Hand-over after the visit to the drilling contractor

They need an electric work class ROV: a tethered underwater vehicle with two seven-function arms, for drilling support, inspection and repair at 3,000 m. Expect 20 vehicles a year.

**Fit.** Their launch cage takes a vehicle 1,700 mm wide, with its own running clearance outside that. Keep the height under 2.4 m over the lifting point, the length under 4.0 m without arms and free tether, and the mass under 5.5 t in air.

**Lifting.** The crane ends in a 25 t shackle with a 73 mm jaw and 51 mm pin. Existing skids hang on four upright 40 mm pins, 1,050 mm apart lengthwise and 1,570 mm across. The vehicle is lifted with up to 3 t of skid under it.

**In the water.** It must float level at neutral weight and take 350 kg of extra gear, weighed in water. They want 7.5 kN of pull ahead and sideways, and 9 kN upward.

**Arms.** Each must reach 1.8 m from its slewing axis and lift 122 kg at full stretch. Tools have 19 mm handles to ISO 13628-8. One arm must also work tools that need oil and electricity.

**Supply.** The ship gives 4.2 kV at 800 Hz, 220 kW at most, through a 35 mm tether with optical fibres.

**Safety.** One failed power unit aboard must leave telemetry, some cameras and some thrust, so that the vehicle can be helped home on its tether. One stop button on deck must halt everything that moves and leave the cameras on.

**Our side.** We are a frame-welding and machining works. Our router cuts no deeper than 200 mm, and we'll have no moulds for large parts.

**Design reasoning**

**Weight, depth and pull**

I start with the lift. A 4.8 t vehicle with 3 t under it weighs 7,800 × 9.81 = 76.5 kN, so I design for 80 kN. At 3,000 m the sea presses with 1,025 × 9.81 × 3,000 = 30.2 MPa. To float, 4.8 t must displace about 4.7 m³.

That sets the layout: foam on top, heavy gear low on a deck, and an open aluminium frame between. Width is worth the most, so I use all 1,700 mm: frame faces at 825 from the middle, and 25 mm of skin.

Each thruster gets 22 kW, which is 150 N m at 1,400 rpm. With a 320 mm propeller on a 70 mm hub (0.077 m²) and 60% efficiency, momentum theory gives (0.6 × 22,000 × √(2 × 1,025 × 0.077))^⅔, or 3.0 kN. Two thrusters ahead and two athwart would pull 6 kN each way, which is too little. Four set at 45° all help in both directions: 4 × 3 × cos 45° = 8.5 kN. Upward, three upright ones would give just 9 kN with nothing in hand, so I take four. Upright tunnels would blow onto the frame and modules. Leaning them 22° lets the wash out through the sides, and still gives 4 × 3 × cos 22° = 11.1 kN.

The motor drives the propeller directly, with no gears. A double-row angular contact bearing behind the propeller takes the thrust, and the tail bearing floats. The key is the tight spot: 150 N m at a radius of 17.5 mm is 8.6 kN on about 90 mm² of the A356 hub, 95 MPa. The 250 N m peak makes that about 160, so I'd inspect there first. A356-T6 can yield at 165, so a second key has to be worked out.

**Carrying three tonnes through the middle**

Lifting at the outer beams would need four slings and leave nothing to stiffen the centre. I use one eye, 67.6 mm thick for the 73 mm jaw. Two 20 mm plates lead from it to two solid 80 × 100 beams between columns. The fore beam takes 71% of the load. Each plate puts 28 kN on it, 156 mm from a column: 4.4 kN m over 133,000 mm³, or 33 MPa at rest and 66 at twice gravity. Two laser-cut trusses on these beams carry bow and stern.

The deck beams are 80 mm square with 15 mm walls, because the bow overhangs its braces by 660 mm and the skid sockets cut 42 mm holes. Most other tube has 8 mm walls. It is all 6061-T6, sawn, drilled in jigs, welded, then painted. Every tube floods, so none has to resist pressure.

The foam is 14 floats, split beside the thruster tunnels. A float ends 42 mm from a tunnel's axis, so the router cuts 240 − 42 = 198 mm deep. Polyethylene panels cover the sides. They grow 0.32% between shop and hot deck, 9 mm on a side rail, so most of their holes are slots, and the screws clamp steel sleeves instead of plastic.

**Arms that hold a load without power**

A stretched arm puts 122 × 9.81 × 1.89 m = 2.26 kN m on the shoulder. Electric joints would need a sealed gearbox at each hinge. Hydraulic vane actuators turn further but leak past their vanes. I choose cylinders at 207 bar with load-holding valves, and accept hinge ranges of 120 to 135°.

- **Shoulder:** bore 50 pushes with 40.6 kN. At its worst end the lever is 71 mm, which gives 2.9 kN m.
- **Elbow:** it needs 1.40 kN m for the load and is rated at 1.7.
- **Wrist pitch:** it needs 0.80. Pushing with 32.9 kN on 36.6 mm at its worst end, it gives 1.2. The program's rating of 0.85 also covers pulling.
- **Wrist yaw:** it is worst with the hand hanging and turned 60°: 1,197 N × 0.47 m × sin 60° = 0.49 kN m, against 0.55.
- **Roll:** a hydraulic motor gives 170 N m. It can turn the full load only within 142 mm of its axis, and it leaks a little inside, so it creeps under a load that it should hold. It needs a brake, which isn't in the model yet.

The links are milled from 6061-T6 billet, and the long ones have their pin holes reamed in line in a jig. The main pins are hardened, ground 420 stainless in composite bushes. One hand has crossing fingers. The other has parallel jaws with a T groove, which hold a tool changer fed by an 18 mm umbilical with oil and 700 V.

**Keeping water out of flat boxes**

A dry hub box with a 20 mm lid across 186 mm would see over 1,000 MPa. I therefore fill drives, hubs, valve packs, transformers and thrusters with oil, and compensators hold it 0.7 bar above the sea. Only the telemetry bottles stay dry among the housings we make. At 220 mm outside and 180 inside, their hoop stress is 2 × 30.2 × 110² / (110² − 90²) = 183 MPa, against about 275 at yield.

Two 110 kVA transformer-rectifiers make two 700 V supplies, one for each side's thrusters, and both sides feed both bottles. High-voltage, power, motor, signal and fibre connectors differ in thread or sleeve, so they can't be swapped. The arm hoses hang in an S behind each arm, which pays out as it stretches.

**Making twenty a year**

Most plate parts are laser-cut. Thruster housings are turned. Propellers and ducts, 160 of each a year, are investment cast, then machined only at their seats, keyways and screw holes. Motors, pump, cylinders, valves, cameras, lamps, sensors and connectors are bought.

After welding, the trim lead and deck gear go in, then tanks, bottles and modules, then the level thrusters. The middle, keel and wing floats follow, then the vertical thrusters, while their bolts are still easy to reach, and then the outer floats. Top bracket, camera head, skin, rails and arms come last. For service, a hub comes out sideways through an opening in the skin once its plugs, oil hose and two M12 bolts are off, and a level thruster leaves its plate once its plug, oil hose and four M16 bolts are.

**Check against the brief**

- Width: 1,700 mm as drawn, with nothing in hand for welding tolerance. The frame must be made narrower by that much, with the skid sockets kept 1,570 mm apart.
- Height: met, 2,135 mm over the eye against 2,400. Length: met, 3.60 m against 4.0, with the tether's bend stiffener.
- Mass: met on the 4.8 t estimate, against 5.5. Weigh the first vehicle.
- Depth: the bottles' plain wall calculates well, but the screw holes at its ends and all the rest are to be tested in a pressure chamber.
- Pull, 8.5 kN level and 11.1 kN up: to be tested, since the hull will take some of it.
- Extra gear: 16 lead blocks of 24.5 kg come off, worth 357 kg in water, besides some 40 kg of reserve, less what the stronger beams will add. This and level floating are to be tested in a tank. The lead lies forward, so a central skid needs trim of its own.
- Lift with 3 t: missed, for want of margin in the frame's welds. At twice gravity I estimate about 100 MPa in the deck beams, close to the yield of welded 6061-T6. This is the frame's weakest point. The cross beams aren't far behind: half of an aft skid pin's 14.7 kN, 505 mm from a column, puts 74 MPa on their 50,400 mm³. The deck beams must be made deeper and the cross beams stronger, to sizes worked out for the margin that lifting rules ask of welds, at some cost in weight and height. The lift is then to be proof-tested.
- Shackle and skid pins: met in size. The eye has a 54 mm hole, and the sockets are 42 mm at the given spacing. A 16 mm cross pin holds each skid pin, so the buyer must be asked whether theirs are drilled for it.
- Arms: reach met, 2,020 mm against 1,800. The 122 kg lift calculates at every hinge, with the limit on roll above, but the margins must also carry the arm's own weight, so it is to be tested at full stretch.
- Handles and powered tools: met by the jaws, whose groove is 19.4 mm wide for a 19 mm handle, and tool changer, with two oil couplers and 700 V.
- Supply: met with a cap on thrust. Thrusters 176, pump 22 and hubs 4 make 202 kW, and losses of a tenth already take that past 220. A tool can draw 21 kW more, so the vehicle's computers cap thruster power whenever the total nears 220 kW. With all else flat out, 220 − 22 − 47 = 151 kW is left for the thrusters. Pull then falls by (151 / 176)^⅔ to 7.7 kN level and 10.0 kN up. The hull takes its share of that too, so the level pull may then drop below 7.5 kN. Four thrusters pulling only level or only upward need 88 + 47 = 135 kW, about 150 with losses, so the cap leaves their pull whole. The cap must also hold each transformer to its 110 kVA, which the starboard one's 88 + 22 + 2 = 112 kW passes even before losses. The cap is software, to be tested before the first dive. The 35 mm tether fits its 37 mm potted socket, and a fibre lead runs to each bottle.
- One failed power unit: met for telemetry, at least two of the five cameras and four thrusters. Those four are all on one side, so the vehicle turns as it pulls. If the unit fails with an earth fault on its 700 V side, its insulation monitor opens only its own breakers, because the stop loop would halt all eight. An earth fault on its 4.2 kV side can trip the ship's contactor, and then all of it is missed. The termination box needs a switch for each unit that clears such a fault before the contactor trips; whether it fits in there, and is quick enough for the ship's trip time, has to be worked out. Losing the starboard unit also stops the pump, and a hand that grips something then can't let go. A release that works without the pump must be added.
- Stop button: one loop opens the breakers and disables drives, valves and pump. On the cameras' circuit the camera head's pan and tilt would stay live, so both rotators share a 24 V circuit of their own, which the loop opens too. Their 120 W take 5 A of its 6 A. All of this is to be tested.
- Moulds: none for large parts, as floats and skin are cut from block and sheet.
- Router depth: met, 198 mm at the tunnels. The holes for the tie rods are deeper and have to be drilled.

The model below doesn't have the narrower frame, the stronger deck and cross beams, the 4.2 kV switches, the second propeller keys, the roll brakes or the hands' emergency release yet. All of these hold up its issue.

design.py (build123d, millimetres) builds the pieces and their assembly, and ends with product, the parts list, where each made piece names the folder of its shop programs. Part 1 of 6:

FILE: design.py
"""Electric work class ROV: welded frame, syntactic floats, eight ducted thrusters and two seven-function arms.

x runs aft from the nose band, y to starboard, z up from the underside of the rails.
"""

import math
from functools import partial

from build123d import *


# ---------------------------------------------------------------- standard parts
PITCH = {3: 0.5, 4: 0.7, 5: 0.8, 6: 1, 8: 1.25, 10: 1.5, 12: 1.75, 16: 2, 20: 2.5}
CLEAR = {3: 3.4, 4: 4.5, 5: 5.5, 6: 6.6, 8: 9, 10: 11, 12: 13.5, 16: 17.5, 20: 22}
CAP_HEAD = {3: (5.5, 2.5), 4: (7, 3), 5: (8.5, 4), 6: (10, 5), 8: (13, 6), 10: (16, 8), 12: (18, 10), 16: (24, 14)}  # head, key
BUTTON_HEAD = {6: (10.5, 3.3, 4), 8: (14, 4.4, 5), 10: (17.5, 5.5, 6)}  # head, height, key
HEX_HEAD = {10: (16, 6.4), 12: (18, 7.5), 16: (24, 10), 20: (30, 12.5)}  # across flats, height
NUT_H, LOCK_NUT = {20: 18}, (10.8, 14.4)  # an M12 lock nut: its hexagon's height and its own
WASHER = {12: (13, 24, 2.5), 16: (17, 30, 3), 20: (21, 37, 3)}  # bore, outside, thickness
PANEL_WASHER, LEAD_WASHER = (13, 50, 1.5), (13.5, 44, 4)
SPACER, SPACER_HOLE = (13, 18), 19  # bore and outside of a tube that an M12 bolt clamps, and not the lead or plastic round it
SLEEVE, SLEEVE_HOLE = (8.4, 11, 18, 1), 12  # bore, outside, flange and its thickness: an M8 screw clamps it, and not the plastic round it
JAW_BUSH_WALL = 1
PIN_HEAD = {12: (20, 4), 16: (25, 4.5), 20: (30, 5)}  # of a clevis pin to ISO 2341
SET_SCREW, CIRCLIPS = (6, 8), {12: (11.5, 1, 2.1), 55: (52, 2, 5)}  # groove, thickness and width of a ring to DIN 471
LEAD_IN, FORK_FLARE = 0.5, 6  # a fork opens by 1 mm a side over the last FORK_FLARE of its ears
PORT_THREAD, PLUG_THREAD, BIG_THREAD, PORT_PITCH, PORT_SPOT = 20, 24, 32, 1.5, 36  # cameras, connectors and glands screw into fine threads
OIL_THREAD, OIL_PITCH, OIL_SPOT = 10, 1, 18  # every small oil port is M10 x 1 to ISO 9974-1
EARTH_SCREW, EARTH_LUG = (5, 8), (10, 1, 18)  # a ring terminal's width and thickness, and its reach from the screw
CONNECTORS = {  # thread, hexagon, sleeve, rating; no plug enters a socket of another kind
    "HV": (BIG_THREAD, 41, 44, "5 kV, 3 x 40 A, earth and 2 pilots"),
    "Power": (PLUG_THREAD, 30, 38, "1 kV DC, 2 x 125 A and earth"),
    "Tool": (PLUG_THREAD, 30, 36, "1 kV DC, 2 x 40 A, earth and 2 pilots"),
    "Motor": (PLUG_THREAD, 30, 34, "1 kV, 3 x 80 A, earth and 6 signal contacts"),
    "Signal": (PLUG_THREAD, 30, 28, "48 V, 16 x 15 A"),
    "Fibre": (PLUG_THREAD, 30, 24, "4 single-mode fibres"),
}
UMBILICAL_D, PLUG_L = 18, 52

# ---------------------------------------------------------------- frame
FRAME_Y = 825  # outer faces of beams, posts and floats
BEAM, FLAT_BEAM, BAR, TUBE_WALL, TUBE_R = 80, 50, 60, 8, 4
THICK_WALLS = {"deck beam": 15, "spine": 12}  # the bow overhangs the braces on these
FLOOD_HOLE = 11
POST_Y = FRAME_Y - BEAM / 2
DECK_X = (460, 3345)
DECK_Z = 45  # middle of the cross beams
DECK_TOP = DECK_Z + BEAM / 2
DECK_PLATE_T = 10
FLOOR = DECK_TOP + DECK_PLATE_T
RUNNER_T = FLOOR - BEAM  # under the two long beams, which are flush with the deck
DECK_SEAM_X = 1960
MID_X = 1955
TUNNEL_X, TUNNEL_R, TUNNEL_TILT = (1120, 2790), 240, 22
COLUMN_X = (1700, 2210)  # under the lift beams
ALL_COLUMN_X = (*COLUMN_X, TUNNEL_X[1])  # a third pair stands under the aft bulkhead
CROSS_X = (900, 1300, *ALL_COLUMN_X, DECK_X[1] - BEAM / 2)
NOTCH_Y = 220  # half the gap in the front of the deck
UPPER_Z = 910  # middle of the upper frame
UPPER_TOP, UPPER_UNDER = UPPER_Z + FLAT_BEAM / 2, UPPER_Z - FLAT_BEAM / 2
SPINE_Y, SPINE_X = 240, (740, 3170)
CORNER_X = 1480  # where the diagonal leaves the outer beam
FRONT_RAKE, AFT_RAKE = -19.5, 12.5
SEAM_Z = 1385  # top of the front posts, underside of the bow floats
TAIL_Z = 1500
POSTS = {  # foot's x, rake, top's z, heights of the panel screws
    "front": (716, FRONT_RAKE, SEAM_Z, (145, 337, 640, 942, 1096, 1274)),
    "middle": (1814, AFT_RAKE, UPPER_UNDER, (248, 688)),
    "stern": (3062, AFT_RAKE, TAIL_Z, (160, 267, 1118, 1235, 1440)),
}
NOSE_X, NOSE_Z = 55, (1455, 1755)  # middles of the nose bars
NOSE_SCREW_Z = (1550, 1660)
TAIL_X, TAIL_BAR_Z = 3374, (1545, 1845)
TAIL_SCREW_Z = (1638, 1807)
BAND_SCREW_Y = (-735, -310, -150, 150, 310, 735)
BAND_PORT_Y = (-205, 0, 205)
BAND_BOLT_Y = 748  # a bolt on each end of the top bar keeps a spare lamp mount's thread clean
PLATE_T = 20
TOWER_Y, LIFT_X, LIFT_Z, LIFT_PIN_D, LIFT_EYE_T, LIFT_BEAM_H = 44, 1850, 1930, 50, 67.6, 100
GIRDER_Y, GIRDER_TOP, GIRDER_BAR = 178, 1700, 70  # two trusses in the channel between the floats
SKID_X, SKID_PIN_D = (MID_X - 525, MID_X + 525), 40
SKID_LOCK, SKID_LOCK_WAY = 16, 34  # a skid's pin is locked from outside by a ball-lock pin, whose head passes through the rail

# ---------------------------------------------------------------- skin
SKIN_T, SKIN_GAP = 25, 3
GROWTH = 0.0032  # of HDPE against the frame, from a 20 C shop to a 45 C deck: its screws stand in slots
HEIGHT, WAIST_Z, ARCH_Z = 2078, 1344, 1722
RAIL_H, RAIL_T = 90, SKIN_T
SCREW_SEAT, BOLT_SEAT = (20, 8), (64, 10)  # counterbores: no head stands proud of the sides
RAIL_SCREW_X, RAIL_SCREW_Y = (520, 1217, 1920, 2570, 3230), (300, 520, 700)
RUNNER_SCREW_X = range(600, 3201, 650)
TUNNEL_FOOT = (850, 1150)  # y and z where a tunnel's axis leaves the side
ARCH = [(238, WAIST_Z), (200, 1560, 600), (73, ARCH_Z)]  # half a recess, from its middle
FAIRING_FRONT = [(330, 2008), (548, WAIST_Z, 170)]
FAIRING_REAR = [(3290, 2000), (3200, WAIST_Z, 170)]
FAIRING_TOP = [(680, HEIGHT, 600), (3020, HEIGHT, 600)]
PANEL_SEAM = [(1510, 1860, 500), (2400, 1860, 500)]
BOW_EDGE = [(925, RAIL_H), (527, RAIL_H), (525, 370, 400), (200, 1165, 250), (0, 1295, 60), (0, 1890, 100)]
BOW_OPENING = [(880, 1070, 120), (668, 860, 350), (668, 400, 600)]
MIDDLE_EDGE = [(2552, 1050, 100), (2110, 950, 150), (1990, 430, 800), (1990, RAIL_H), (1625, RAIL_H), (1830, 450, 700), (1800, 885, 90), (1470, 975, 200), (1358, 1080, 120)]
STERN_EDGE = [(3455, 1900, 40), (3465, 1300, 120), (3385, 1170, 300), (3215, 250, 400), (3250, RAIL_H), (2835, RAIL_H), (3085, 420, 600), (3085, 990, 200), (3028, 1075, 100)]
SIDE_LAMP, SIDE_LAMP_HOLE = (1925, 985), 104
DRAIN_HOLES, DRAIN_D = [(1823, 151), (1966, 789)], 32
BAND_Z = (1425, 1790)
FOAM_BOLTS = {  # x, z of the M12 bolts that hold the side panels on the floats
    "bow": [(444, 1903), (753, 1412)],
    "wing": [(747, 1154)],
    "upper": [(MID_X + s * 505, z) for s in (-1, 1) for z in (1950, 1760, 1403)],
    "lower": [(MID_X + s * 505, 1152) for s in (-1, 1)],
    "stern": [(3200, 1920), (3107, 1472)],
}
GUARD_T, GUARD_DROP = 12, 8
GUARD_SHAPE = [(530, 0), (735, 0), (735, 300), (445, 300)]  # y, and the way down the raked face
GUARD_SCREWS = [(570, 35), (705, 35), (705, 265), (500, 265)]

# ---------------------------------------------------------------- floats
FOAM_TOP, CHANNEL_Y = 2070, 190
FOAM_GAP, CENTRE_GAP = 42, 26  # from a tunnel's axis to the floats beside it: the router reaches 200 deep
FOAM_NOSE_X, FOAM_TAIL_X, KEEL_X = 115, 3325, 700
BOW_CROWN = [(FOAM_NOSE_X, 1885, 110), (330, 1990, 700), (720, FOAM_TOP, 900)]
BOW_NOTCH = (145, 745)  # back and inner side of the relief up a bow float's outer corner, behind the nose upright
STERN_CROWN = [(FOAM_TAIL_X, 1975, 60), (3020, FOAM_TOP, 600)]
WING_Z, LAYER_Z, CHANNEL_Z = 1090, 1305, 1785
BAY_MOUTH = (150, 556)  # where the camera bay's wall leaves the wing
BAND_GROOVE = (55, 14)  # height and depth of the step under the upper layer
FLARE_LEAN, SCALLOP_R = 22, 215
LAMP_RECESS = (110, 120)  # half width and depth of the room behind a side lamp
INSERT_D, INSERT_L, GUARD_INSERT = 22, 45, (16, 30)
MID_ROD_Y, KEEL_ROD_X, KEEL_ROD_Y, STERN_ROD = 560, SPINE_X[0] + BEAM / 2, 100, (290, 1640)
ROD_HOLE, ROD_SEAT, ROD_PLATE = 40, (110, 45), (100, 8)
FLOAT_BLOCK_X, FLOAT_BLOCK_THREAD, STERN_SEAT_Z = 3125, 48, 1985  # where a stern float is bolted down on its spine
CHANNEL_ROD, CHANNEL_FLOAT_GAP = (110, 1770), 3
RIGGING_NOTCH = (170, 340, 60)  # half length, outer side and depth of the room for a shackle's bolt and nut

# ---------------------------------------------------------------- top bracket
CAGE_Y, CAGE_T, CAGE_BAR = 174, 12, 25
CAGE_FLOOR = (25, 1100, 10)
CAGE_SHAPE = [(25, 1795), (25, 1965), (230, 2072), (1100, 2072), (1100, 1795)]
CAGE_BARS = [(45, 1948), (245, 2055), (720, 2055), (1080, 2055)]
CAGE_WINDOWS = [[(50, 1820, 8), (50, 1948, 8), (215, 2034, 8), (215, 1820, 8)]] + [
    shape for x in (262, 528, 794) for shape in ([(x, 1850, 10), (x, 2035, 10), (x + 215, 2035, 10)], [(x + 20, 1825, 10), (x + 240, 2012, 10), (x + 240, 1825, 10)])]

# ---------------------------------------------------------------- thruster, along z from the housing's nose toward the propeller
LEVEL_THRUSTER = (1105, 610, 945)  # middle of a duct: x from MID_X, y, z
DUCT_MIDDLE, TUNNEL_SEAT = 72, 682  # nose to the duct's middle; a vertical thruster's nose up its tunnel
MOTOR_R, MOTOR_FLANGE_R, NOSE_R = 93, 99, 66
STATOR_R, STACK_Z, WINDING = 85, (-187, -57), (78, 65, 16)
ROTOR_R, AIR_GAP = 62.2, 0.8
HOUSING_END, BULKHEAD_END, DOME_END = -197, -272, -318
FRONT_BEARING, REAR_BEARING = (35, 72, 27), (30, 62, 16)
FRONT_BEARING_Z, REAR_BEARING_Z = -35, -228
THRUSTER_SEAL = (45, 62, 8)
SHAFT_END, ROTOR_SEAT_R = 62, 22.5
KEY, KEY_Z, KEYWAY_TOP = (10, 8, 40), 36, 20.8
CARRIER_T, CARRIER_GROOVE_Z, TAIL_GROOVE_Z, DOME_GROOVE_Z, TAIL_BORE_R = 8, -4.5, -191.5, -267.5, 68
NOSE_SCREW_R, TAIL_SCREW_R = 52, 92
TAIL_PORT_Z, LEAD_WAY, LEAD_WAY_R = -249, 22, 54
TAIL_EARTH = (0, 50, REAR_BEARING_Z - 7)
DUCT_R, DUCT_Z, STRUT_T, STRUT_W = 162, (8, 128), 22, 30
DUCT_SHAPE = [(DUCT_R, DUCT_Z[0]), (DUCT_R, 104, 40), (168, DUCT_Z[1]), (188, DUCT_Z[1]), (178, 96, 60), (174, DUCT_Z[0])]
GRILLE_SCREW_R, GRILLE_T, GRILLE_RINGS = 178, 3, (40, 104, 172)
HUB_R, HUB_Z, BLADE_Z, BLADES, TIP_GAP = 35, (10, 96), (39, 91), 4, 2
BLADE_ROWS = [(28, 31, 4.5, 3.5), (165, 180, 1.5, 1.5)]  # radius, width seen along the axis, camber of each face, half the edge
SADDLE_Z, SADDLE_R, TONGUE = (-150, -70), 108, (215, 30)
TONGUE_BOLTS, BRACKET_R = [(r, z) for r in (140, 190) for z in (-22, 22)], (120, 340)  # from the thruster's axis, and along it from the saddle's middle
CLAMP_R, CLAMP_Z, CLAMP_GAP = 122, (-132, -88), 8

# ---------------------------------------------------------------- arm: each link along its own x, cylinders on its -z side
ARM_AT, ARM_PAD = (490, 540), (470, 905, 240, 735)  # azimuth axis; x and y of the pad under it
SHOULDER_AT = (130, 138)  # ahead of the azimuth axis, above the pad
UPPER_ARM, FOREARM, WRIST_LINK, WRIST_DROP = 720, 500, 200, 44
POSES = {"port": dict(azimuth=0, shoulder=80, elbow=112, pitch=58, yaw=0, roll=0), "starboard": dict(azimuth=0, shoulder=78, elbow=82, pitch=17, yaw=0, roll=90)}
LIMITS = dict(azimuth=(-60, 60), shoulder=(-22, 98), elbow=(0, 135), pitch=(-50, 70), yaw=(-60, 60))
ARM_PAYLOAD, OIL_BAR, RELIEF_BAR = 122, 207, 230
ARM_RATINGS = dict(  # N m or N at that pressure: rated over the whole range (shoulder and elbow lifting), and peak near its middle; degrees or mm a second
    azimuth=(1200, 1600, 30), shoulder=(2900, 4000, 30), elbow=(1700, 2500, 40), pitch=(850, 1130, 60), yaw=(550, 790, 60), roll=(170, 200, 210), jaw=(20000, 22000, 20))
BIG_BUSH, SMALL_BUSH, BUSH_FLANGE, END_PLAY = (25, 28, 21.5, 35), (20, 23, 11.5, 30), 1.5, 0.08  # bore, outside, length, flange
PIN_CAP, KEEPER_R, PIVOT_PLAY = (62, 7), 22, 0.015
BIG_PIN_L, PITCH_PIN_L, YAW_PIN_L = 181, 158, 87
BASE_W, BASE_JAWS, BASE_TOP, BASE_BACK = 64, (25, 150), 182, (-160, -95)
BASE_FOOT, BASE_BOLTS = (-190, -60, 80), [(x, y) for x in (-168, -84) for y in (-50, 50)]
AZIMUTH_ANCHOR, AZIMUTH_LEVER, AZIMUTH_Z, LEVER_HALF = (-370, 115), (16, 84), 87, 25
ANCHOR_X, ANCHOR_HALF, ANCHOR_HOLES = (-45, 23, 50), (24, 75), [(x, y) for x in (-25, 30) for y in (-55, 55)]  # back, front of the ears and of the foot; ears, foot
ANCHOR_BOLTS = [(AZIMUTH_ANCHOR[0] + x, AZIMUTH_ANCHOR[1] + y) for x, y in ANCHOR_HOLES]
YOKE_HALF, YOKE_GAP_X, YOKE_HUB_R, CHIN_Y = 93, 78, 28, (1.5, 58.5)
YOKE_BACK_X, CHIN_TOP, CHIN_R = 36, 72, 20  # the wall that ties the ears to the chin, and the chin's root
SHOULDER_ANCHOR, SHOULDER_LUG, SHOULDER_Y = (210, 16), (470, -105), 30
ELBOW_ANCHOR, ELBOW_LUG, ELBOW_Y = (150, -80), (134, -39), -30
PITCH_ANCHOR, PITCH_LUG, LUG_R, RIB_T = (190, -5), (6, -74), 22, 14
RIB_HEEL = 20  # a clevis in the upper arm runs on so far, away from its cylinder
YAW_ANCHOR, YAW_LEVER = (-25, 25), (0, 56)
UPPER_HALF, UPPER_CHANNEL, UPPER_WEB, UPPER_BACK = 73, 60, (-25, -7), 45
UPPER_SHAPE = [(-45, 45, 44), (600, 45), (756, 34, 34), (756, -36, 34), (575, -27, 60), (485, -137, 32), (300, -114), (128, -108, 32), (70, -52, 40), (-45, -45, 44)]
UPPER_POCKETS = [[(x, 33, 7), (x + 76, 33, 7), (x + 96, -28, 7), (x + 20, -28, 7)] for x in (62, 150, 238, 326, 414)] + [
    [(502, 33, 7), (655, 24, 7), (655, -18, 7), (519, -18, 7)], [(190, -40, 7), (305, -40, 7), (305, -102, 7), (190, -97, 7)], [(317, -40, 7), (520, -40, 7), (495, -72, 7), (425, -72, 7), (415, -114, 7), (317, -103, 7)]]
HOSE_WAY, COVER_X, COVER_T = (60, 600), (150, 500), 3
HOSE_WINDOW = (515, 600, -12, 57)  # where the hoses pass the web
FORE_HALF, FORE_GAP, FORE_TAPER, FORE_SKIN = (93, 80), (74.5, 61.5), (240, 380), (-10, 440, 39, 48)
FORE_SHAPE = [(-42, 48, 30), (440, 48), (535, 36, 32), (535, -36, 32), (170, -70, 60), (-42, -42, 38)]
FORE_POCKETS = [([(48, 34, 7), (148, 34, 7), (132, -14, 7), (70, -34, 7)], 87), ([(160, 34, 7), (228, 34, 7), (222, -40, 7), (160, -40, 7)], 87), ([(240, 34, 7), (296, 34, 7), (288, -34, 7), (234, -39, 7)], 83),
                ([(308, 34, 7), (366, 34, 7), (356, -28, 7), (300, -33, 7)], 77), ([(378, 34, 7), (455, 30, 7), (450, -19, 7), (368, -27, 7)], 75)]
LINK_HALF, LINK_SLOT, LINK_FORK_X, LINK_TIP = 60, 24, 140, WRIST_LINK + 31
LINK_SHAPE = [(-41, 27, 26), (30, 27, 30), (130, 0, 60), (LINK_TIP, 0), (LINK_TIP, -88), (50, -88, 20), (28, -96, 10), (-41, -96, 12)]
WRIST_R, FLANGE_X, WRIST_X, WRIST_SCREW_R = 52, 60, (85, 268), 46
FLANGE_SCREWS = [(s * WRIST_SCREW_R * math.cos(a), t * WRIST_SCREW_R * math.sin(a)) for a in map(math.radians, (38, 62)) for s in (-1, 1) for t in (-1, 1)]  # above and below the knuckle's tongue
ROLL_MOTOR, MOTOR_SCREW_Z, MOTOR_LEAD, TANG = (76, 66), 30, (15, -27), 10
DOWEL, DOWEL_HOLES, MOTOR_DOWELS = (6, 20), (5.97, 6.03), [(14, 27), (-14, -27)]  # two at each end of the roll drive carry its torque, pressed into one piece and sliding into the other
WRIST_BEARING, WRIST_BEARING_X, WRIST_SEAL = (55, 80, 13), (174, 247), (60, 75, 8)
ROLL_WAYS, CASE_WAY, JAW_WAYS = (106, 128), 164, (206, 228)  # oil ports along the wrist's underside: roll motor, bearing oil, jaws
OIL_WAY, GALLERY, SWIVEL_SEAL, CAP_GROOVE_X = 3, (6, 1.5), (3.2, 3.75), 264  # a drilling; width and depth of a ring gallery and of a seal's groove
UNDERCUT = (0.8, 2)  # depth and ramp of the relief where a port meets a bore, deeper than an O-ring is squeezed
CAP_END, SPINDLE_X, SPINDLE_FLANGE, JAW_SCREW_R = 280, (156, 292), (81, 10), 34
JAW_CYLINDER, JAW_BORE_END, JAW_PISTON, CARTRIDGE_SEALS = (46, 40, 100), 272, 20, (199, 213, 282)  # outside, bore, length
JAW_STROKE, JAW_SQUEEZE = 32, 2  # from a 19 mm handle to wide open, and on past the handle
JAW_PIVOT, JAW_HALF, JAW_GAP, JAW_BASE_X, JAW_FRONT, FINGER_T = (341, 38), 52, 33.5, 304, 361, 12
FINGER_LAYERS, CROSSHEAD_PIN, FINGER_NOTCH = (8, -33), (16, 65), 104
HEEL = [(11, -18, 10), (-7, -61, 17), (-39, -48, 17), (-12, 17, 17)]
FINGER_SHAPE = [*HEEL, (58, 30, 60), (118, -4, 60), (134, -46, 3), (124, -48, 3), (114, -36), (88, -33.5, 3), (80, -6, 14), (52, 6, 40)]
DRIVE_LINK, GUIDE_Y, GUIDE_T, LINK_PIN = (72, 5), 12, 10, 12  # a link's far pin from its pivot; where the guide links pivot
GRIP_X, HANDLE_D, JAW_FACE, JAW_TIP = 470, 19, 4.5, (30, 20)  # the handle is of 19 mm to ISO 13628-8; a jaw's tip beyond it, and half its width
CYLINDERS = {  # bore, outside, rod, pin, eye, width of rear and rod eye, barrel's start and end, closed length, stroke
    "azimuth": (50, 58, 22, 20, 44, (24, 24), (28, 230), 310, 150),
    "shoulder": (50, 58, 28, 20, 44, (28, 28), (26, 319), 350, 254),
    "elbow": (50, 58, 28, 20, 44, (28, 28), (42, 350), 447, 260),
    "pitch": (45, 53, 22, 20, 44, (28, 28), (30, 200), 243, 130),
    "yaw": (40, 46, 16, 16, 32, (47, 18), (18, 151), 176, 99),
}

# ---------------------------------------------------------------- tool changer: from the middle of its handle, in the vehicle's axes
TOOL_DROP, TOOL_BLOCK, TOOL_BLOCK_X, TOOL_SCREW_R, TOOL_SCREW_GRIP = 303, 150, (-60, 70), 55, 95
TOOL_NOSE, TOOL_BARREL, TOOL_FLANGE, TOOL_PORT_Z, TOOL_BORE = (176, 110), (140, 105), (215, 42), 76, 70
FLUTES, FLUTE_D, FLUTE_DEPTH, FLUTE_END = 32, 16, 2, 94
HANDLE_END, HANDLE_WINDOW, HANDLE_SCREW_X, HANDLE_FILLET = 92, (36, 50), (0, 65), 6.5  # along the hand; a window's far side and outer end
HAND_DIP = POSES["starboard"]["elbow"] + POSES["starboard"]["pitch"] - POSES["starboard"]["shoulder"]
CHEEK_T, CHEEK_SCREWS, SKID_SCREW_X = 25, [(5, s * 30 - TOOL_DROP) for s in (1, -1)], (-25, 35)
CHEEK_SHAPE = [(-115, -24, 28), (25, 30, 28), (125, -233, 30), (70, -273, 30), (70, -368, 12), (-58, -368, 12), (-58, -223, 20), (-25, -193, 20)]

# ---------------------------------------------------------------- modules: one tub serves drives, hubs and valve packs
TUB, TUB_WALL, TUB_FLOOR, TUB_R = (330, 230, 100), 22, 15, 20
TUB_BOLT_X, TUB_PORT_Y, TUB_PORT_Z = 154, (-69, -23, 23, 69), 58
TUB_EARTH = (-116, -64, TUB_FLOOR)
TUB_SEAL, LID_T, HUB_LID_T, HANDLE_X, HANDLE_STUD = 3, 18, 20, 70, (8, 9)
LID_SCREWS = [(x, y) for x in (-150, -63, 63, 150) for y in (-107, 107)]
WAFFLE, WAFFLE_DEPTH = (6, 4, 47, 36), 10  # pockets along and across, their pitch and size
WAFFLE_PORT = (2.5 * WAFFLE[2], -1.5 * WAFFLE[2])  # for the compensator's hose
BOARD, BOARD_X, BOARD_HOLES, BOARD_BOSS = (100, 140, 2), 72, [(x, y) for x in (-44, 44) for y in (-64, 64)], 8
INLET, BUS_SOCKET, SENSOR_SOCKET, GATEWAY_SOCKET = (-42, -48), (28, -63), (24, -45), (36, 10)  # on the boards
GATE_LOOP_SOCKET, HUB_LOOP_SOCKET, VALVE_LOOP_SOCKET = (-44, -39), (-42, -31), (38, 30)
BRIDGE_SOCKETS, HALL_SOCKETS = [(-44, y) for y in (-14, 40)], [(-30, y) for y in (4, 58)]
OUTLETS, COIL_SOCKETS = [(-42, -13 + 22 * k) for k in range(4)], [(-45, -36.5 + 14 * k) for k in range(7)]
BRICK, BRICK_AT, BRICK_SCREW_X = (100, 70, 50), [(-45, y) for y in (-45, 45)], 56
MANIFOLD_T, MANIFOLD_SINK, VALVE_Y, VALVE_X = 92, 24, 65, [42 * k for k in range(-3, 4)]
# The valves' cavity is the industry's size 10 four-way one (C-10-4, VC10-4), with a 7/8-14 UNF thread
CAVITY_THREAD, CAVITY_MOUTH, CAVITY_RAMP = (22.225, 1.814, 14), 24, 30  # size, pitch and length; every step has a ramp that leads a seal in
CAVITY_BORES = [(20.5, 22.2), (19.05, 38.1), (17.46, 54), (15.88, 63.5)]  # size and depth of the tap drill and of the three reamed lands
VALVE_LEVELS, VALVE_WAY, NOSE_WAY = dict(b=18.3, pump=34, a=50, tank=72), 6, 12  # the tank way leaves the nose
PUMP_GALLERY_Y, PORT_STAGGER, OIL_PORT_L = 90, 5, 9
GALLERY_D, GALLERY_THREAD = 14.5, (16, 1.5, 14)  # size, pitch and length of the thread at each end
STAND_T = 12
RACK_X, RACK_Y, DRIVE_Y, DRIVE_Z = 1990, (240, 735), 570, (400, 670)
HUB_FORE, HUB_AFT, STATION_Z = (1345, 600), (2660, 385), (745, 600)
PACK_AT, PACK_Z, LOWER_BAY_Z, LOWER_BAY_BOLT = (1010, 480), 580, 340, 88
TOOL_MANIFOLD, TOOL_VALVE_X = (280, 80), range(-110, 111, 44)  # length and thickness; each valve has a pair of couplers

# ---------------------------------------------------------------- tanks, bottles and deck gear
TANK, TANK_WALL, TANK_L = (360, 320), 25, 300
TANK_AT, TERMINATION_X = (2880, 555), 3160  # the lid joints
TANK_FEET = [(x, y) for x in (40, 260) for y in (-161, 161)]  # under the side walls
TANK_SCREWS = [(y, z) for y in (-150, -75, 0, 75, 150) for z in (-147, 147)] + [(y, z) for y in (-167, 167) for z in (-50, 50)]
TANK_PORTS, TANK_BACK_T = [(y, 100) for y in range(-135, 136, 54)], 25
TANK_CONTROL, TANK_EARTH, DECK_EARTH_X = (0, 50), (0, -100), 3270  # a transformer's stop loop enters under the row, and a strap bonds its tank to the deck
TANK_PLUGS = dict(port=["Power"] * 3 + ["Tool", "Power", "HV"], starboard=["HV"] + ["Power"] * 5, termination=["HV", "Signal", "Fibre", "Fibre", "Signal", "HV"])
CORE_BOLTS, GASKET_T, GASKET_GAP = [(-110, -35), (110, -35)], 2, 1.6
TETHER_D, TETHER_SCREW_R, STIFFENER_END, SWITCHGEAR_TOP = 35, 62, 400, 110
TETHER_LID_T, SOCKET_FLANGE, SOCKET_SPIGOT, SOCKET_GROOVE_Z = 30, 20, (60, 14), -7
BOTTLE_Z, BOTTLE_FOOT_R, BOTTLE_FLANGE, BOTTLE, BOTTLE_CAP_T = 1560, 122, (266, 16), (220, 180, 280), 32
HEAD_BOSS = (168, 35)  # across and high: it thickens a bottle's head where the ports pierce it
CARD, CARD_Y, CARD_SCREW_X, BOTTLE_PORT_R = (120, 56, 210), 32, 45, 45
PUMP_AXIS_Z, PUMP_MOTOR_X, BELL_L = 260, (1750, 2170), 110
BELL_SCREW_R, MOTOR_PILOT = 107.5, (180, 4)  # flange FF215 to IEC 60072
PUMP_SCREW_R, PUMP_PILOT, PUMP_L, PUMP_OUTLET = 70, (100, 9), 190, (58, 160)  # flange 100 A2 to ISO 3019-2
BELL_R, BELL_PORT_Z, BELL_SEAL, PUMP_DRAIN = 88, 60, (190, 2.5), (0, -76, 100)  # the bell is sealed and full of oil
PUMP_GLANDS = {use: (PUMP_MOTOR_X[1] - back, 0, PUMP_AXIS_Z - FLOOR + 175) for use, back in dict(oil=20, power=60, control=135).items()}
PUMP_FEET = [(x, y) for x in (1800, 2120) for y in (-120, 120)]
COMPENSATOR, COMPENSATORS = (150, 400), [(1720, s * y) for s in (-1, 1) for y in (480, 650)] + [(2340, -90), (2340, 90)]
RESERVOIR, RESERVOIR_AT, LUG_X, LUG_T, OUTLET_R, OUTLET_L = (250, 380), (960, 0), 28, 11, 32, 18
FILTER_AT, DOPPLER_AT, DOPPLER_SCREW_Y, LEAD_BOLT_X = (1480, 210), (3040, 0), 100, 50
LEAD, LEAD_GRIP = (300, 100, 76), 48
LEADS = [(sum(CROSS_X[bay:bay + 2]) / 2, s * y) for bay, row in enumerate((range(95, 621, 105), (95, 305))) for y in row for s in (-1, 1)]  # under the deck: they trim it level and some 40 kg light, and come off for a payload
ANODES = [(x, s * y) for s in (-1, 1) for x, y in ((1230, 640), (1560, 380), (2360, 480), (3255, 250))]
DRAIN_SLOT_X, DRAIN_SLOT_Y = (1100, 1500, 1845, 2085, 2380, 2600, 2950, 3140), range(-680, 681, 80)
STAB_PLATE, STAB_BEND, STAB_PORT, STAB_BOOT = (240, 100, 85, 6), (30, 12), (-60, 70), 36  # width, upright, leaning part, thickness; angle, radius
GUSSET_Z, GUSSET_HOLE = (470, 750), 56

# ---------------------------------------------------------------- lamps, cameras and sensors
LAMP_D, LAMP_GLAND, BOW_LAMP, BOW_LAMP_DIP = 92, (-50, 0, 0), (105, 715), 20  # stalk, y
SIDE_LAMP_SCREW, SIDE_LAMP_FLANGE, CAMERA_STALK = 62, (30, 34), 75
DOME_X, FOOT_Y, CAGE_SCREW_Y = 1542, 62, 120
CAGE_UNITS = dict(stereo=(130, 85), sonar=(185, -70), beacon=(340, 60), depth=(540, -60))
SONAR, BEACON, DEPTH_SENSOR = (80, 120, 90, 50), (60, 250, 70), (50, 140, 54)  # housing, height, head, plug on top
PAN_X, HANGER, BOW_CAMERA = 375, (25, 460, 80), (60, 26)  # its x, and its drop under the hanger
ROTATOR, ROTATOR_FLANGE, ROTATOR_SCREW, OUTPUT_SCREW = (90, 100), (130, 10), 55, 22
CRADLE_Y, CRADLE_T, CRADLE_HALF, TILT_DROP = 62, 12, 68, 87
CRADLE_SHAPE = [(CRADLE_Y + CRADLE_T, 0), (-36, 0), (-36, -CRADLE_T), (CRADLE_Y, -CRADLE_T), (CRADLE_Y, -155), (CRADLE_Y + CRADLE_T, -155)]
CAMERA_D, CAMERA_X, CAMERA_DROP, CAMERA_LAMP = 104, (-60, 155), 105, (75, 45)
PAN_RANGE, TILT_RANGE = (-90, 90), (-90, 30)


# ================================================================ features
ORIGIN = (0, 0, 0)
UP, DOWN, AFT, FORE, STBD, PORT = (0, 0, 1), (0, 0, -1), (1, 0, 0), (-1, 0, 0), (0, 1, 0), (0, -1, 0)
SIDES = {"port": -1, "starboard": 1}
ENDS = {"fore": -1, "aft": 1}
ON_BASE = (Align.CENTER, Align.CENTER, Align.MIN)
ADD, CUT, KEEP = Mode.ADD, Mode.SUBTRACT, Mode.INTERSECT


def sin(degrees):
    return math.sin(math.radians(degrees))


def cos(degrees):
    return math.cos(math.radians(degrees))


def tan(degrees):
    return math.tan(math.radians(degrees))


def ring_of(radius, count, z, start=0):
    return [(radius * cos(start + k * 360 / count), radius * sin(start + k * 360 / count), z) for k in range(count)]


def outline(corners):
    """A sketch through corners (u, v), or (u, v, radius) where they are rounded."""
    points, stops = [Vector(c[0], c[1]) for c in corners], []
    for k, corner in enumerate(corners):
        here = points[k]
        if len(corner) == 2:
            stops.append((here, None, here))
            continue
        back, on = (points[k - 1] - here).normalized(), (points[(k + 1) % len(points)] - here).normalized()
        half = back.get_angle(on) / 2
        run = corner[2] / tan(half)
        stops.append((here + back * run, here + (back + on).normalized() * (corner[2] / sin(half) - corner[2]), here + on * run))
    edges = []
    for (start, middle, end), following in zip(stops, stops[1:] + stops[:1]):
        if middle is not None:
            edges.append(Edge.make_three_point_arc(start, middle, end))
        if (following[0] - end).length > 1e-6:
            edges.append(Edge.make_line(end, following[0]))
    face = Face(Wire(edges))
    return face if face.normal_at().Z > 0 else -face


def oblong(u0, u1, v0, v1, radius=0):
    return [(u, v, radius) if radius else (u, v) for u, v in ((u0, v0), (u1, v0), (u1, v1), (u0, v1))]


def prism(corners, axis, start, end, mode=ADD):
    """Extrudes an outline along an axis. Its corners are (y, z) for "x", (x, z) for "y" and (x, y) for "z"."""
    plane, way = {"x": (Plane.YZ.offset(start), AFT), "y": (Plane.XZ.offset(-start), STBD), "z": (Plane.XY.offset(start), UP)}[axis]
    extrude(plane * outline(corners), amount=end - start, dir=way, mode=mode)


def turned(corners, mode=ADD):
    """Revolves an outline of (radius, z) about z."""
    revolve(Plane.XZ * outline(corners), Axis.Z, mode=mode)


def rounds(points, way, d, length, mode=ADD):
    with Locations(*[Plane(p, z_dir=way).location for p in points]):
        Cylinder(d / 2, length, align=ON_BASE, mode=mode)


def holes(points, way, d, depth):
    rounds(points, way, d, depth, CUT)


def blind_threads(points, way, d, depth):
    """Tapped to depth; the tap drill goes three pitches further."""
    holes(points, way, d, depth)
    holes(points, way, round(d - PITCH[d], 1), depth + 3 * PITCH[d])


def lead_ins(points, way, d):
    """Chamfers the mouths of holes that go in along way."""
    with Locations(*[Plane(p, z_dir=way).location for p in points]):
        Cone(d / 2 + LEAD_IN, d / 2, LEAD_IN, align=ON_BASE, mode=CUT)


def bore(at, way, d, length, both_ends=False):
    holes([at], way, d, length)
    lead_ins([at], way, d)
    if both_ends:
        lead_ins([Vector(at) + Vector(way) * length], -Vector(way), d)


def ring_groove(radius, z, width, depth):
    """The corners of a groove in rising z; a negative depth lies in a bore."""
    return [(radius, z - width / 2), (radius - depth, z - width / 2), (radius - depth, z + width / 2), (radius, z + width / 2)]


def seal_groove(radius, z, cord):
    """For an O-ring in a spigot: 20% squeeze."""
    return ring_groove(radius, z, 1.4 * cord, 0.8 * cord)


# ================================================================ standard parts
def shank(d, length):
    turned([(0, 0), (d / 2, 0), (d / 2, 0.6 - length), (d / 2 - 0.6, -length), (0, -length)])


def hexagon(across, start, end, mode=ADD):
    prism([p[:2] for p in ring_of(across / 2 / cos(30), 6, 0)], "z", start, end, mode)


def make_cap_screw(d, length):
    head, key = CAP_HEAD[d]
    with BuildPart() as screw:
        turned([(0, 0), (head / 2, 0), (head / 2, 0.9 * d), (head / 2 - 0.1 * d, d), (0, d)])
        shank(d, length)
        hexagon(key, 0.45 * d, d, CUT)
    return screw.part


def make_button_screw(d, length):
    head, high, key = BUTTON_HEAD[d]
    with BuildPart() as screw:
        turned([(0, 0), (head / 2, 0), (head / 2, 0.2 * high), (0.38 * head, 0.7 * high), (0.23 * head, high), (0, high)])
        shank(d, length)
        hexagon(key, 0.4 * high, high, CUT)
    return screw.part


def make_hex_bolt(d, length):
    with BuildPart() as bolt:
        hexagon(HEX_HEAD[d][0], 0, HEX_HEAD[d][1])
        shank(d, length)
    return bolt.part


def make_nut(d):
    with BuildPart() as nut:
        hexagon(HEX_HEAD[d][0], 0, NUT_H[d])
        holes([(0, 0, 0)], UP, d, NUT_H[d])
    return nut.part


def make_lock_nut():
    high, top = LOCK_NUT
    with BuildPart() as nut:
        hexagon(HEX_HEAD[12][0], 0, high)
        turned([(0, high), (8.4, high), (8.4, top - 1.2), (7.2, top), (0, top)])
        holes([(0, 0, 0)], UP, 12, top)
    return nut.part


def make_ring(bore, outside, width):
    """A washer, spacer or bearing ring, standing on z = 0."""
    with BuildPart() as ring:
        turned(oblong(bore / 2, outside / 2, 0, width))
    return ring.part


def make_sleeve(length):
    inside, outside, flange, thick = SLEEVE
    with BuildPart() as sleeve:
        turned([(inside / 2, thick), (flange / 2, thick), (flange / 2, 0), (outside / 2, 0), (outside / 2, LEAD_IN - length), (outside / 2 - LEAD_IN, -length), (inside / 2, -length)])
    return sleeve.part


def make_tie_rod(length):
    with BuildPart() as rod:
        shank(20, length)
    return rod.part


def make_dowel(d, length):
    with BuildPart() as pin:
        turned([(0, 0), (0.45 * d, 0), (d / 2, 0.1 * d), (d / 2, length - 0.1 * d), (0.45 * d, length), (0, length)])
    return pin.part


def make_set_screw(d, length):
    with BuildPart() as screw:
        shank(d, length)
        hexagon(d / 2, -0.52 * d, 0, CUT)
    return screw.part


def make_clevis_pin(d, length, grip=0):
    """With a grip, it is grooved there for a circlip."""
    r, (head, thick) = d / 2 - 0.015, PIN_HEAD[d]
    groove = ring_groove(r, -grip - 0.55, 1.1, r - CIRCLIPS[d][0] / 2)[::-1] if grip else []
    with BuildPart() as pin:
        turned([(0, thick), (head / 2 - 1, thick), (head / 2, thick - 1), (head / 2, 0), (r, 0), *groove, (r, 1.5 - length), (r - 0.8, -length), (0, -length)])
    return pin.part


def make_circlip(d):
    groove, thick, width = CIRCLIPS[d]
    with BuildPart() as clip:
        turned(oblong(groove / 2, groove / 2 + width, 0, thick))
        prism(oblong(0, d, -0.8 * width, 0.8 * width), "z", 0, thick, CUT)
    return clip.part


def raceway(land, width, play):
    return [(land + play, 0.25 * width + play), (land - 1 + play, 0.25 * width + play), (land - 1 + play, 0.75 * width - play), (land + play, 0.75 * width - play)]


def make_inner_ring(bore, outside, width):
    land = bore / 2 + 0.16 * (outside - bore)
    with BuildPart() as ring:
        turned([(bore / 2, 0), (land, 0), *raceway(land, width, 0), (land, width), (bore / 2, width)])
    return ring.part


def make_outer_ring(bore, outside, width):
    """With the balls and their cage."""
    land, r = bore / 2 + 0.16 * (outside - bore), outside / 2
    with BuildPart() as ring:
        turned([(land + 0.04, 0.5), (r - 4, 0.5), (r - 4, 0), (r, 0), (r, width), (r - 4, width), (r - 4, width - 0.5), (land + 0.04, width - 0.5), *raceway(land, width, 0.04)[::-1]])
    return ring.part


def make_o_ring(bore, cord):
    with BuildPart() as ring:
        Torus((bore + cord) / 2, cord / 2)
    return ring.part


def make_shaft_seal(d, outside, width):
    """The air side lies on z = 0."""
    r, room = d / 2, (outside - d) / 2
    case = [(0.93, 0), (1, 0.1), (1, 0.9), (0.93, 1), (0.76, 1), (0.72, 0.28)]
    lip = [(0.3, 0.28), (0.36, 0.8), (0.23, 0.95), (0, 0.72), (0.22, 0)]
    with BuildPart() as seal:
        turned([(r + a * room, b * width) for a, b in case] + [(r + a * width, b * width) for a, b in lip])
    return seal.part


def make_key(width, height, length):
    with BuildPart() as key:
        with BuildSketch():
            SlotOverall(length, width)
        extrude(amount=height)
    return key.part


def mated_plug(thread, across, sleeve, length=PLUG_L, stud=14):
    """A bulkhead connector with its plug. The thread points to -z."""
    r = sleeve / 2
    shank(thread, stud)
    hexagon(across, 0, 9)
    turned([(0, 9), (r - 3, 9), (r - 3, 13), (r, 13), (r, 33), (r - 4, 35), (r - 4, length), (0, length)])


def make_connector(kind):
    with BuildPart() as plug:
        mated_plug(*CONNECTORS[kind][:3])
    return plug.part


def make_elbow_connector():
    """A motor connector whose cable leaves along +x."""
    with BuildPart() as plug:
        mated_plug(*CONNECTORS["Motor"][:3], 58)
        rounds([(0, 0, 46)], AFT, 22, 30)
    return plug.part


def make_tool_stab():
    """Behind the plate, its cable and two hoses are moulded into a boot."""
    with BuildPart() as plug:
        mated_plug(BIG_THREAD, 41, 40, stud=STAB_PLATE[3] + 2)
        rounds([(0, 0, 0)], DOWN, 29, STAB_BOOT)
    return plug.part


def make_oil_plug(d=OIL_THREAD):
    with BuildPart() as plug:
        shank(d, 0.8 * d)
        rounds([(0, 0, 0)], UP, 1.4 * d, 3)
        hexagon(d / 2, -2, 3, CUT)
    return plug.part


def make_earth_lug():
    """Its wire leaves along +x."""
    width, thick, reach = EARTH_LUG
    with BuildPart() as terminal:
        rounds([(0, 0, 0)], UP, width, thick)
        prism(oblong(0, reach, -2, 2), "z", 0, thick)
        rounds([(reach, 0, width / 4 + 0.2)], FORE, width / 2, reach / 2)
        holes([(0, 0, 0)], UP, CLEAR[EARTH_SCREW[0]], thick)
    return terminal.part


def earth_thread(at, way):
    blind_threads([at], way, EARTH_SCREW[0], EARTH_SCREW[1] + 1)


# ================================================================ frame
def post_x(post, z):
    return POSTS[post][0] + (z - FLOOR) * tan(POSTS[post][1])


def along_post(post, z):
    return (z - FLOOR) / cos(POSTS[post][1])


INNER_Y = FRAME_Y - BEAM
DIAGONAL_RUN = FRAME_Y - SPINE_Y - BEAM / 2
OUTER_BEAM_X = CORNER_X + BEAM / 2 * tan(22.5)
BRACE_RAKE = math.degrees(math.atan2(POST_Y - SPINE_Y, UPPER_UNDER - FLOOR))
TUBES = {  # length on the axis, width, height, and (mitre, bevel) at its start and its end
    "deck beam": (DECK_X[1] - DECK_X[0], BEAM, BEAM, (0, 0), (0, 0)),
    "cross beam": (2 * INNER_Y, BEAM, BEAM, (0, 0), (0, 0)),
    "bow beam": (INNER_Y - NOTCH_Y, BEAM, BEAM, (0, 0), (0, 0)),
    "notch beam": (CROSS_X[0] - DECK_X[0] - 1.5 * BEAM, BEAM, BEAM, (0, 0), (0, 0)),
    "column": (UPPER_UNDER - DECK_TOP, BEAM, BEAM, (0, 0), (0, 0)),
    "brace": ((UPPER_UNDER - FLOOR) / cos(BRACE_RAKE), BEAM, FLAT_BEAM, (0, -BRACE_RAKE), (0, -BRACE_RAKE)),
    "spine": (SPINE_X[1] - SPINE_X[0], BEAM, FLAT_BEAM, (0, 0), (0, 0)),
    "spine tie": (2 * SPINE_Y - BEAM, BEAM, FLAT_BEAM, (0, 0), (0, 0)),
    "outrigger": (INNER_Y - SPINE_Y - BEAM / 2, BEAM, FLAT_BEAM, (0, 0), (0, 0)),
    "outer beam": (2 * (MID_X - OUTER_BEAM_X), BEAM, FLAT_BEAM, (22.5, 0), (-22.5, 0)),
    "diagonal": (DIAGONAL_RUN / cos(45) - BEAM / 2 * (1 + tan(22.5)), BEAM, FLAT_BEAM, (45, 0), (-22.5, 0)),
    **{f"{post} post": (along_post(post, top), BEAM, BEAM, (0, -rake), (0, -rake)) for post, (_, rake, top, _) in POSTS.items()},
    "nose stub": (post_x("front", SEAM_Z - BAR / 2) - BEAM / 2 / cos(FRONT_RAKE) - NOSE_X - BAR / 2, BAR, BAR, (0, 0), (0, FRONT_RAKE)),
    "nose upright": (NOSE_Z[1] + 1.5 * BAR - SEAM_Z, BAR, BAR, (0, 0), (0, 0)),
    "tail upright": (TAIL_BAR_Z[1] + BAR / 2 - TAIL_Z, BAR, BAR, (0, 0), (0, 0)),
    "band bar": (2 * (FRAME_Y - BAR), BAR, BAR, (0, 0), (0, 0)),
}


def tube_wall(name):
    return THICK_WALLS.get(name, TUBE_WALL)


def flood_holes(length):
    return (70, length - 70) if length > 300 else (length / 2,)


def box_tube(name):
    """A free-flooding box tube along x from 0, with a flood hole near each end."""
    (length, width, height, start, end), wall = TUBES[name], tube_wall(name)
    prism(oblong(-width / 2, width / 2, -height / 2, height / 2, TUBE_R), "x", -width, length + width)
    prism(oblong(wall - width / 2, width / 2 - wall, wall - height / 2, height / 2 - wall), "x", -width, length + width, CUT)
    for x, (mitre, bevel), keep in ((0, start, Keep.TOP), (length, end, Keep.BOTTOM)):
        split(bisect_by=Plane((x, 0, 0), z_dir=(1, -tan(mitre), -tan(bevel))), keep=keep)
    holes([(x, 0, -height / 2) for x in flood_holes(length)], UP, FLOOD_HOLE, height)


def wall_threads(places, width, d=8, z=0):
    """Tapped through both side walls, so that one piece serves either side."""
    holes([(x, -width / 2, z) for x in places], STBD, d, width)


def plain_tube(name):
    with BuildPart() as tube:
        box_tube(name)
    return tube.part


def make_deck_beam():
    rail_z = DECK_Z - FLOOR + BEAM / 2
    with BuildPart() as beam:
        box_tube("deck beam")
        wall_threads([x - DECK_X[0] for x in RAIL_SCREW_X], BEAM, z=rail_z)
        holes([(x - DECK_X[0], 0, -BEAM / 2) for x in RUNNER_SCREW_X], UP, 8, tube_wall("deck beam"))
        holes([(x - DECK_X[0], 0, -BEAM / 2) for x in SKID_X], UP, SKID_PIN_D + 2, BEAM)  # sockets for a skid's 40 mm pins
        holes([(x - DECK_X[0], -BEAM / 2, rail_z) for x in SKID_X], STBD, CLEAR[SKID_LOCK], BEAM)
    return beam.part


def make_cross_beam():
    return plain_tube("cross beam")


def make_stern_beam():
    with BuildPart() as beam:
        box_tube("cross beam")
        wall_threads([INNER_Y + s * y for s in (-1, 1) for y in RAIL_SCREW_Y[::2]], BEAM)
    return beam.part


def make_bow_beam():
    with BuildPart() as beam:
        box_tube("bow beam")
        wall_threads([y - NOTCH_Y for y in RAIL_SCREW_Y], BEAM)
    return beam.part


def make_notch_beam():
    return plain_tube("notch beam")


def make_column():
    return plain_tube("column")


def make_brace():
    """Hangs a deck beam from the foot of the fore bulkhead."""
    return plain_tube("brace")


def make_spine():
    return plain_tube("spine")


def make_spine_tie():
    with BuildPart() as tie:
        box_tube("spine tie")
        holes([(SPINE_Y - BEAM / 2 + s * KEEL_ROD_Y, 0, -FLAT_BEAM / 2) for s in (-1, 1)], UP, CLEAR[20], FLAT_BEAM)
    return tie.part


def make_outrigger():
    with BuildPart() as beam:
        box_tube("outrigger")
        holes([(MID_ROD_Y - SPINE_Y - BEAM / 2, 0, -FLAT_BEAM / 2)], UP, CLEAR[20], FLAT_BEAM)
    return beam.part


def make_outer_beam():
    with BuildPart() as beam:
        box_tube("outer beam")
        wall_threads([DOME_X - OUTER_BEAM_X], BEAM, PORT_THREAD)
    return beam.part


def make_diagonal():
    return plain_tube("diagonal")

def raked_post(post):
    with BuildPart() as tube:
        box_tube(f"{post} post")
        wall_threads([along_post(post, z) for z in POSTS[post][3]], BEAM)
    return tube.part


def make_front_post():
    return raked_post("front")


def make_middle_post():
    return raked_post("middle")


def make_stern_post():
    return raked_post("stern")


def make_nose_stub():
    return plain_tube("nose stub")


def make_nose_upright():
    with BuildPart() as bar:
        box_tube("nose upright")
        wall_threads([z - SEAM_Z + BAR for z in NOSE_SCREW_Z], BAR)
    return bar.part


def make_tail_upright():
    with BuildPart() as bar:
        box_tube("tail upright")
        wall_threads([z - TAIL_Z for z in TAIL_SCREW_Z], BAR)
    return bar.part


def make_band_bar():
    middle = FRAME_Y - BAR
    with BuildPart() as bar:
        box_tube("band bar")
        wall_threads([middle + y for y in BAND_SCREW_Y], BAR)
        for y, d in ((BOW_LAMP[1], CLEAR[10]), (CAGE_SCREW_Y, 10)):
            holes([(middle + s * y, 0, -BAR / 2) for s in (-1, 1)], UP, d, BAR)
        holes([(middle + s * BAND_BOLT_Y, 0, BAR / 2) for s in (-1, 1)], DOWN, 10, TUBE_WALL)
    return bar.part


def deck_plate(x0, x1):
    """In the vehicle's x and y: drain slots, openings round the columns, and holes for what stands on it."""
    here = lambda points: [(x, y, 0) for x, y in points if x0 < x < x1]
    fixings = [p for points in DECK_HOLES.values() for p in points]
    slots = [(x, y) for x in DRAIN_SLOT_X for y in DRAIN_SLOT_Y if x0 + 110 < x < x1 - 110 and all(abs(x - u) > 110 or abs(y - v) > 35 for u, v in fixings + DECK_FEET)]
    with BuildPart() as plate:
        prism(oblong(x0, x1, 10 - INNER_Y, INNER_Y - 10, 10), "z", 0, DECK_PLATE_T)
        with BuildSketch():
            with Locations(*slots):
                SlotOverall(160, 24)
            with Locations(*here([(x, s * SPINE_Y) for x in ALL_COLUMN_X for s in (-1, 1)])):
                RectangleRounded(BEAM + 40, BEAM + 40, 10)
        extrude(amount=DECK_PLATE_T, mode=CUT)
        for d, points in DECK_HOLES.items():
            if here(points):
                holes(here(points), UP, d, DECK_PLATE_T)
    return plate.part


def make_fore_deck():
    return deck_plate(CROSS_X[0] + 10, DECK_SEAM_X - 5)


def make_aft_deck():
    return deck_plate(DECK_SEAM_X + 5, DECK_X[1] - 15)


def in_tunnel(along, inboard):
    """(y, z) on the starboard side, so far up a tunnel's axis and so far inboard of it."""
    return (TUNNEL_FOOT[0] - along * sin(TUNNEL_TILT) - inboard * cos(TUNNEL_TILT), TUNNEL_FOOT[1] + along * cos(TUNNEL_TILT) - inboard * sin(TUNNEL_TILT))


BULKHEAD_RODS = [(s * y, z, 0) for y, z in (STERN_ROD, CHANNEL_ROD) for s in (-1, 1)]


def make_bulkhead():
    """Stands between two sections of floats, and carries a vertical thruster on each ear."""
    ear, wall = TUNNEL_SEAT + sum(SADDLE_Z) / 2, TUNNEL_R + 5
    half = [(SPINE_Y + 30, UPPER_TOP), (*in_tunnel(ear - 190, wall), 40), (*in_tunnel(ear - 55, BRACKET_R[0]), 10), (*in_tunnel(ear + 55, BRACKET_R[0]), 10), (*in_tunnel(ear + 100, wall), 20), (*in_tunnel(ear + 490, wall), 10)]
    with BuildPart() as plate:
        prism(half + [(-c[0], *c[1:]) for c in half[::-1]], "z", 0, PLATE_T)
        prism(oblong(-160, 160, UPPER_TOP + 50, 1300, 30), "z", 0, PLATE_T, CUT)
        prism(oblong(-140, 140, 1830, 1980, 30), "z", 0, PLATE_T, CUT)
        for s in (-1, 1):
            holes([(s * y, z, 0) for y, z in (in_tunnel(ear + along, r) for r, along in TONGUE_BOLTS)], UP, CLEAR[16], PLATE_T)
        holes(BULKHEAD_RODS, UP, 20, PLATE_T)
        holes([(y, BOTTLE_Z + z, 0) for y, z, _ in ring_of(BOTTLE_FOOT_R, 4, 0, 45)], UP, 10, PLATE_T)
    return plate.part


def make_girder():
    """A truss from bulkhead to bulkhead. Its posts stand on the lift beams, and its ties carry the bow and the stern."""
    half = GIRDER_BAR / 2
    start, end, low, high = TUNNEL_X[0] + PLATE_T / 2, TUNNEL_X[1] - PLATE_T / 2, UPPER_TOP + half, GIRDER_TOP - half
    ties = [(start + half, COLUMN_X[0]), COLUMN_X[::-1], (end - half, COLUMN_X[1])]  # x of each one's foot and head
    with BuildPart() as truss:
        prism(oblong(start, end, UPPER_TOP, GIRDER_TOP), "z", 0, PLATE_T)
        with BuildSketch() as windows:
            for foot, head in ties:
                for corner in ((foot, high), (head, low)):
                    add(offset(outline([(foot, low), (head, high), corner]), -half, kind=Kind.INTERSECTION, mode=Mode.PRIVATE))
            fillet(windows.vertices(), 25)
        extrude(amount=PLATE_T, dir=UP, mode=CUT)
    return truss.part


FLOAT_BLOCK_L = WING_Z - UPPER_TOP


def make_float_block():
    """Solid bar along x from 0. It stands on a spine's end, carries a stern float and takes its upright rod."""
    with BuildPart() as block:
        prism(oblong(-BEAM / 2, BEAM / 2, -BEAM / 2, BEAM / 2), "x", 0, FLOAT_BLOCK_L)
        blind_threads([(FLOAT_BLOCK_L, 0, 0)], FORE, 20, FLOAT_BLOCK_THREAD)
    return block.part


def make_lift_beam():
    """Solid bar from column to column, along x from 0."""
    with BuildPart() as beam:
        prism(oblong(-BEAM / 2, BEAM / 2, -LIFT_BEAM_H / 2, LIFT_BEAM_H / 2), "x", 0, 2 * SPINE_Y - BEAM)
    return beam.part


def make_lift_plate():
    """One of the pair that leads the lift from the eye to the beams, which lie in its windows."""
    (fore, aft), under = COLUMN_X, UPPER_TOP - LIFT_BEAM_H
    x0, x1, foot = fore - 85, aft + 85, under - 45
    with BuildPart() as plate:
        prism([(x0, foot, 30), (x1, foot, 30), (x1, UPPER_TOP + 20, 100), (LIFT_X + 80, LIFT_Z + 75, 70), (LIFT_X - 80, LIFT_Z + 75, 70), (x0, UPPER_TOP + 20, 100)], "z", 0, PLATE_T)
        prism([(fore + 30, UPPER_TOP + 90, 30), (aft - 50, UPPER_TOP + 90, 30), (LIFT_X + 5, LIFT_Z - 130, 30)], "z", 0, PLATE_T, CUT)
        for x in COLUMN_X:
            prism(oblong(x - BEAM / 2 - 1, x + BEAM / 2 + 1, under, UPPER_TOP + 1), "z", 0, PLATE_T, CUT)
        holes([(LIFT_X, LIFT_Z, 0)], UP, LIFT_PIN_D + 0.4, PLATE_T)
    return plate.part
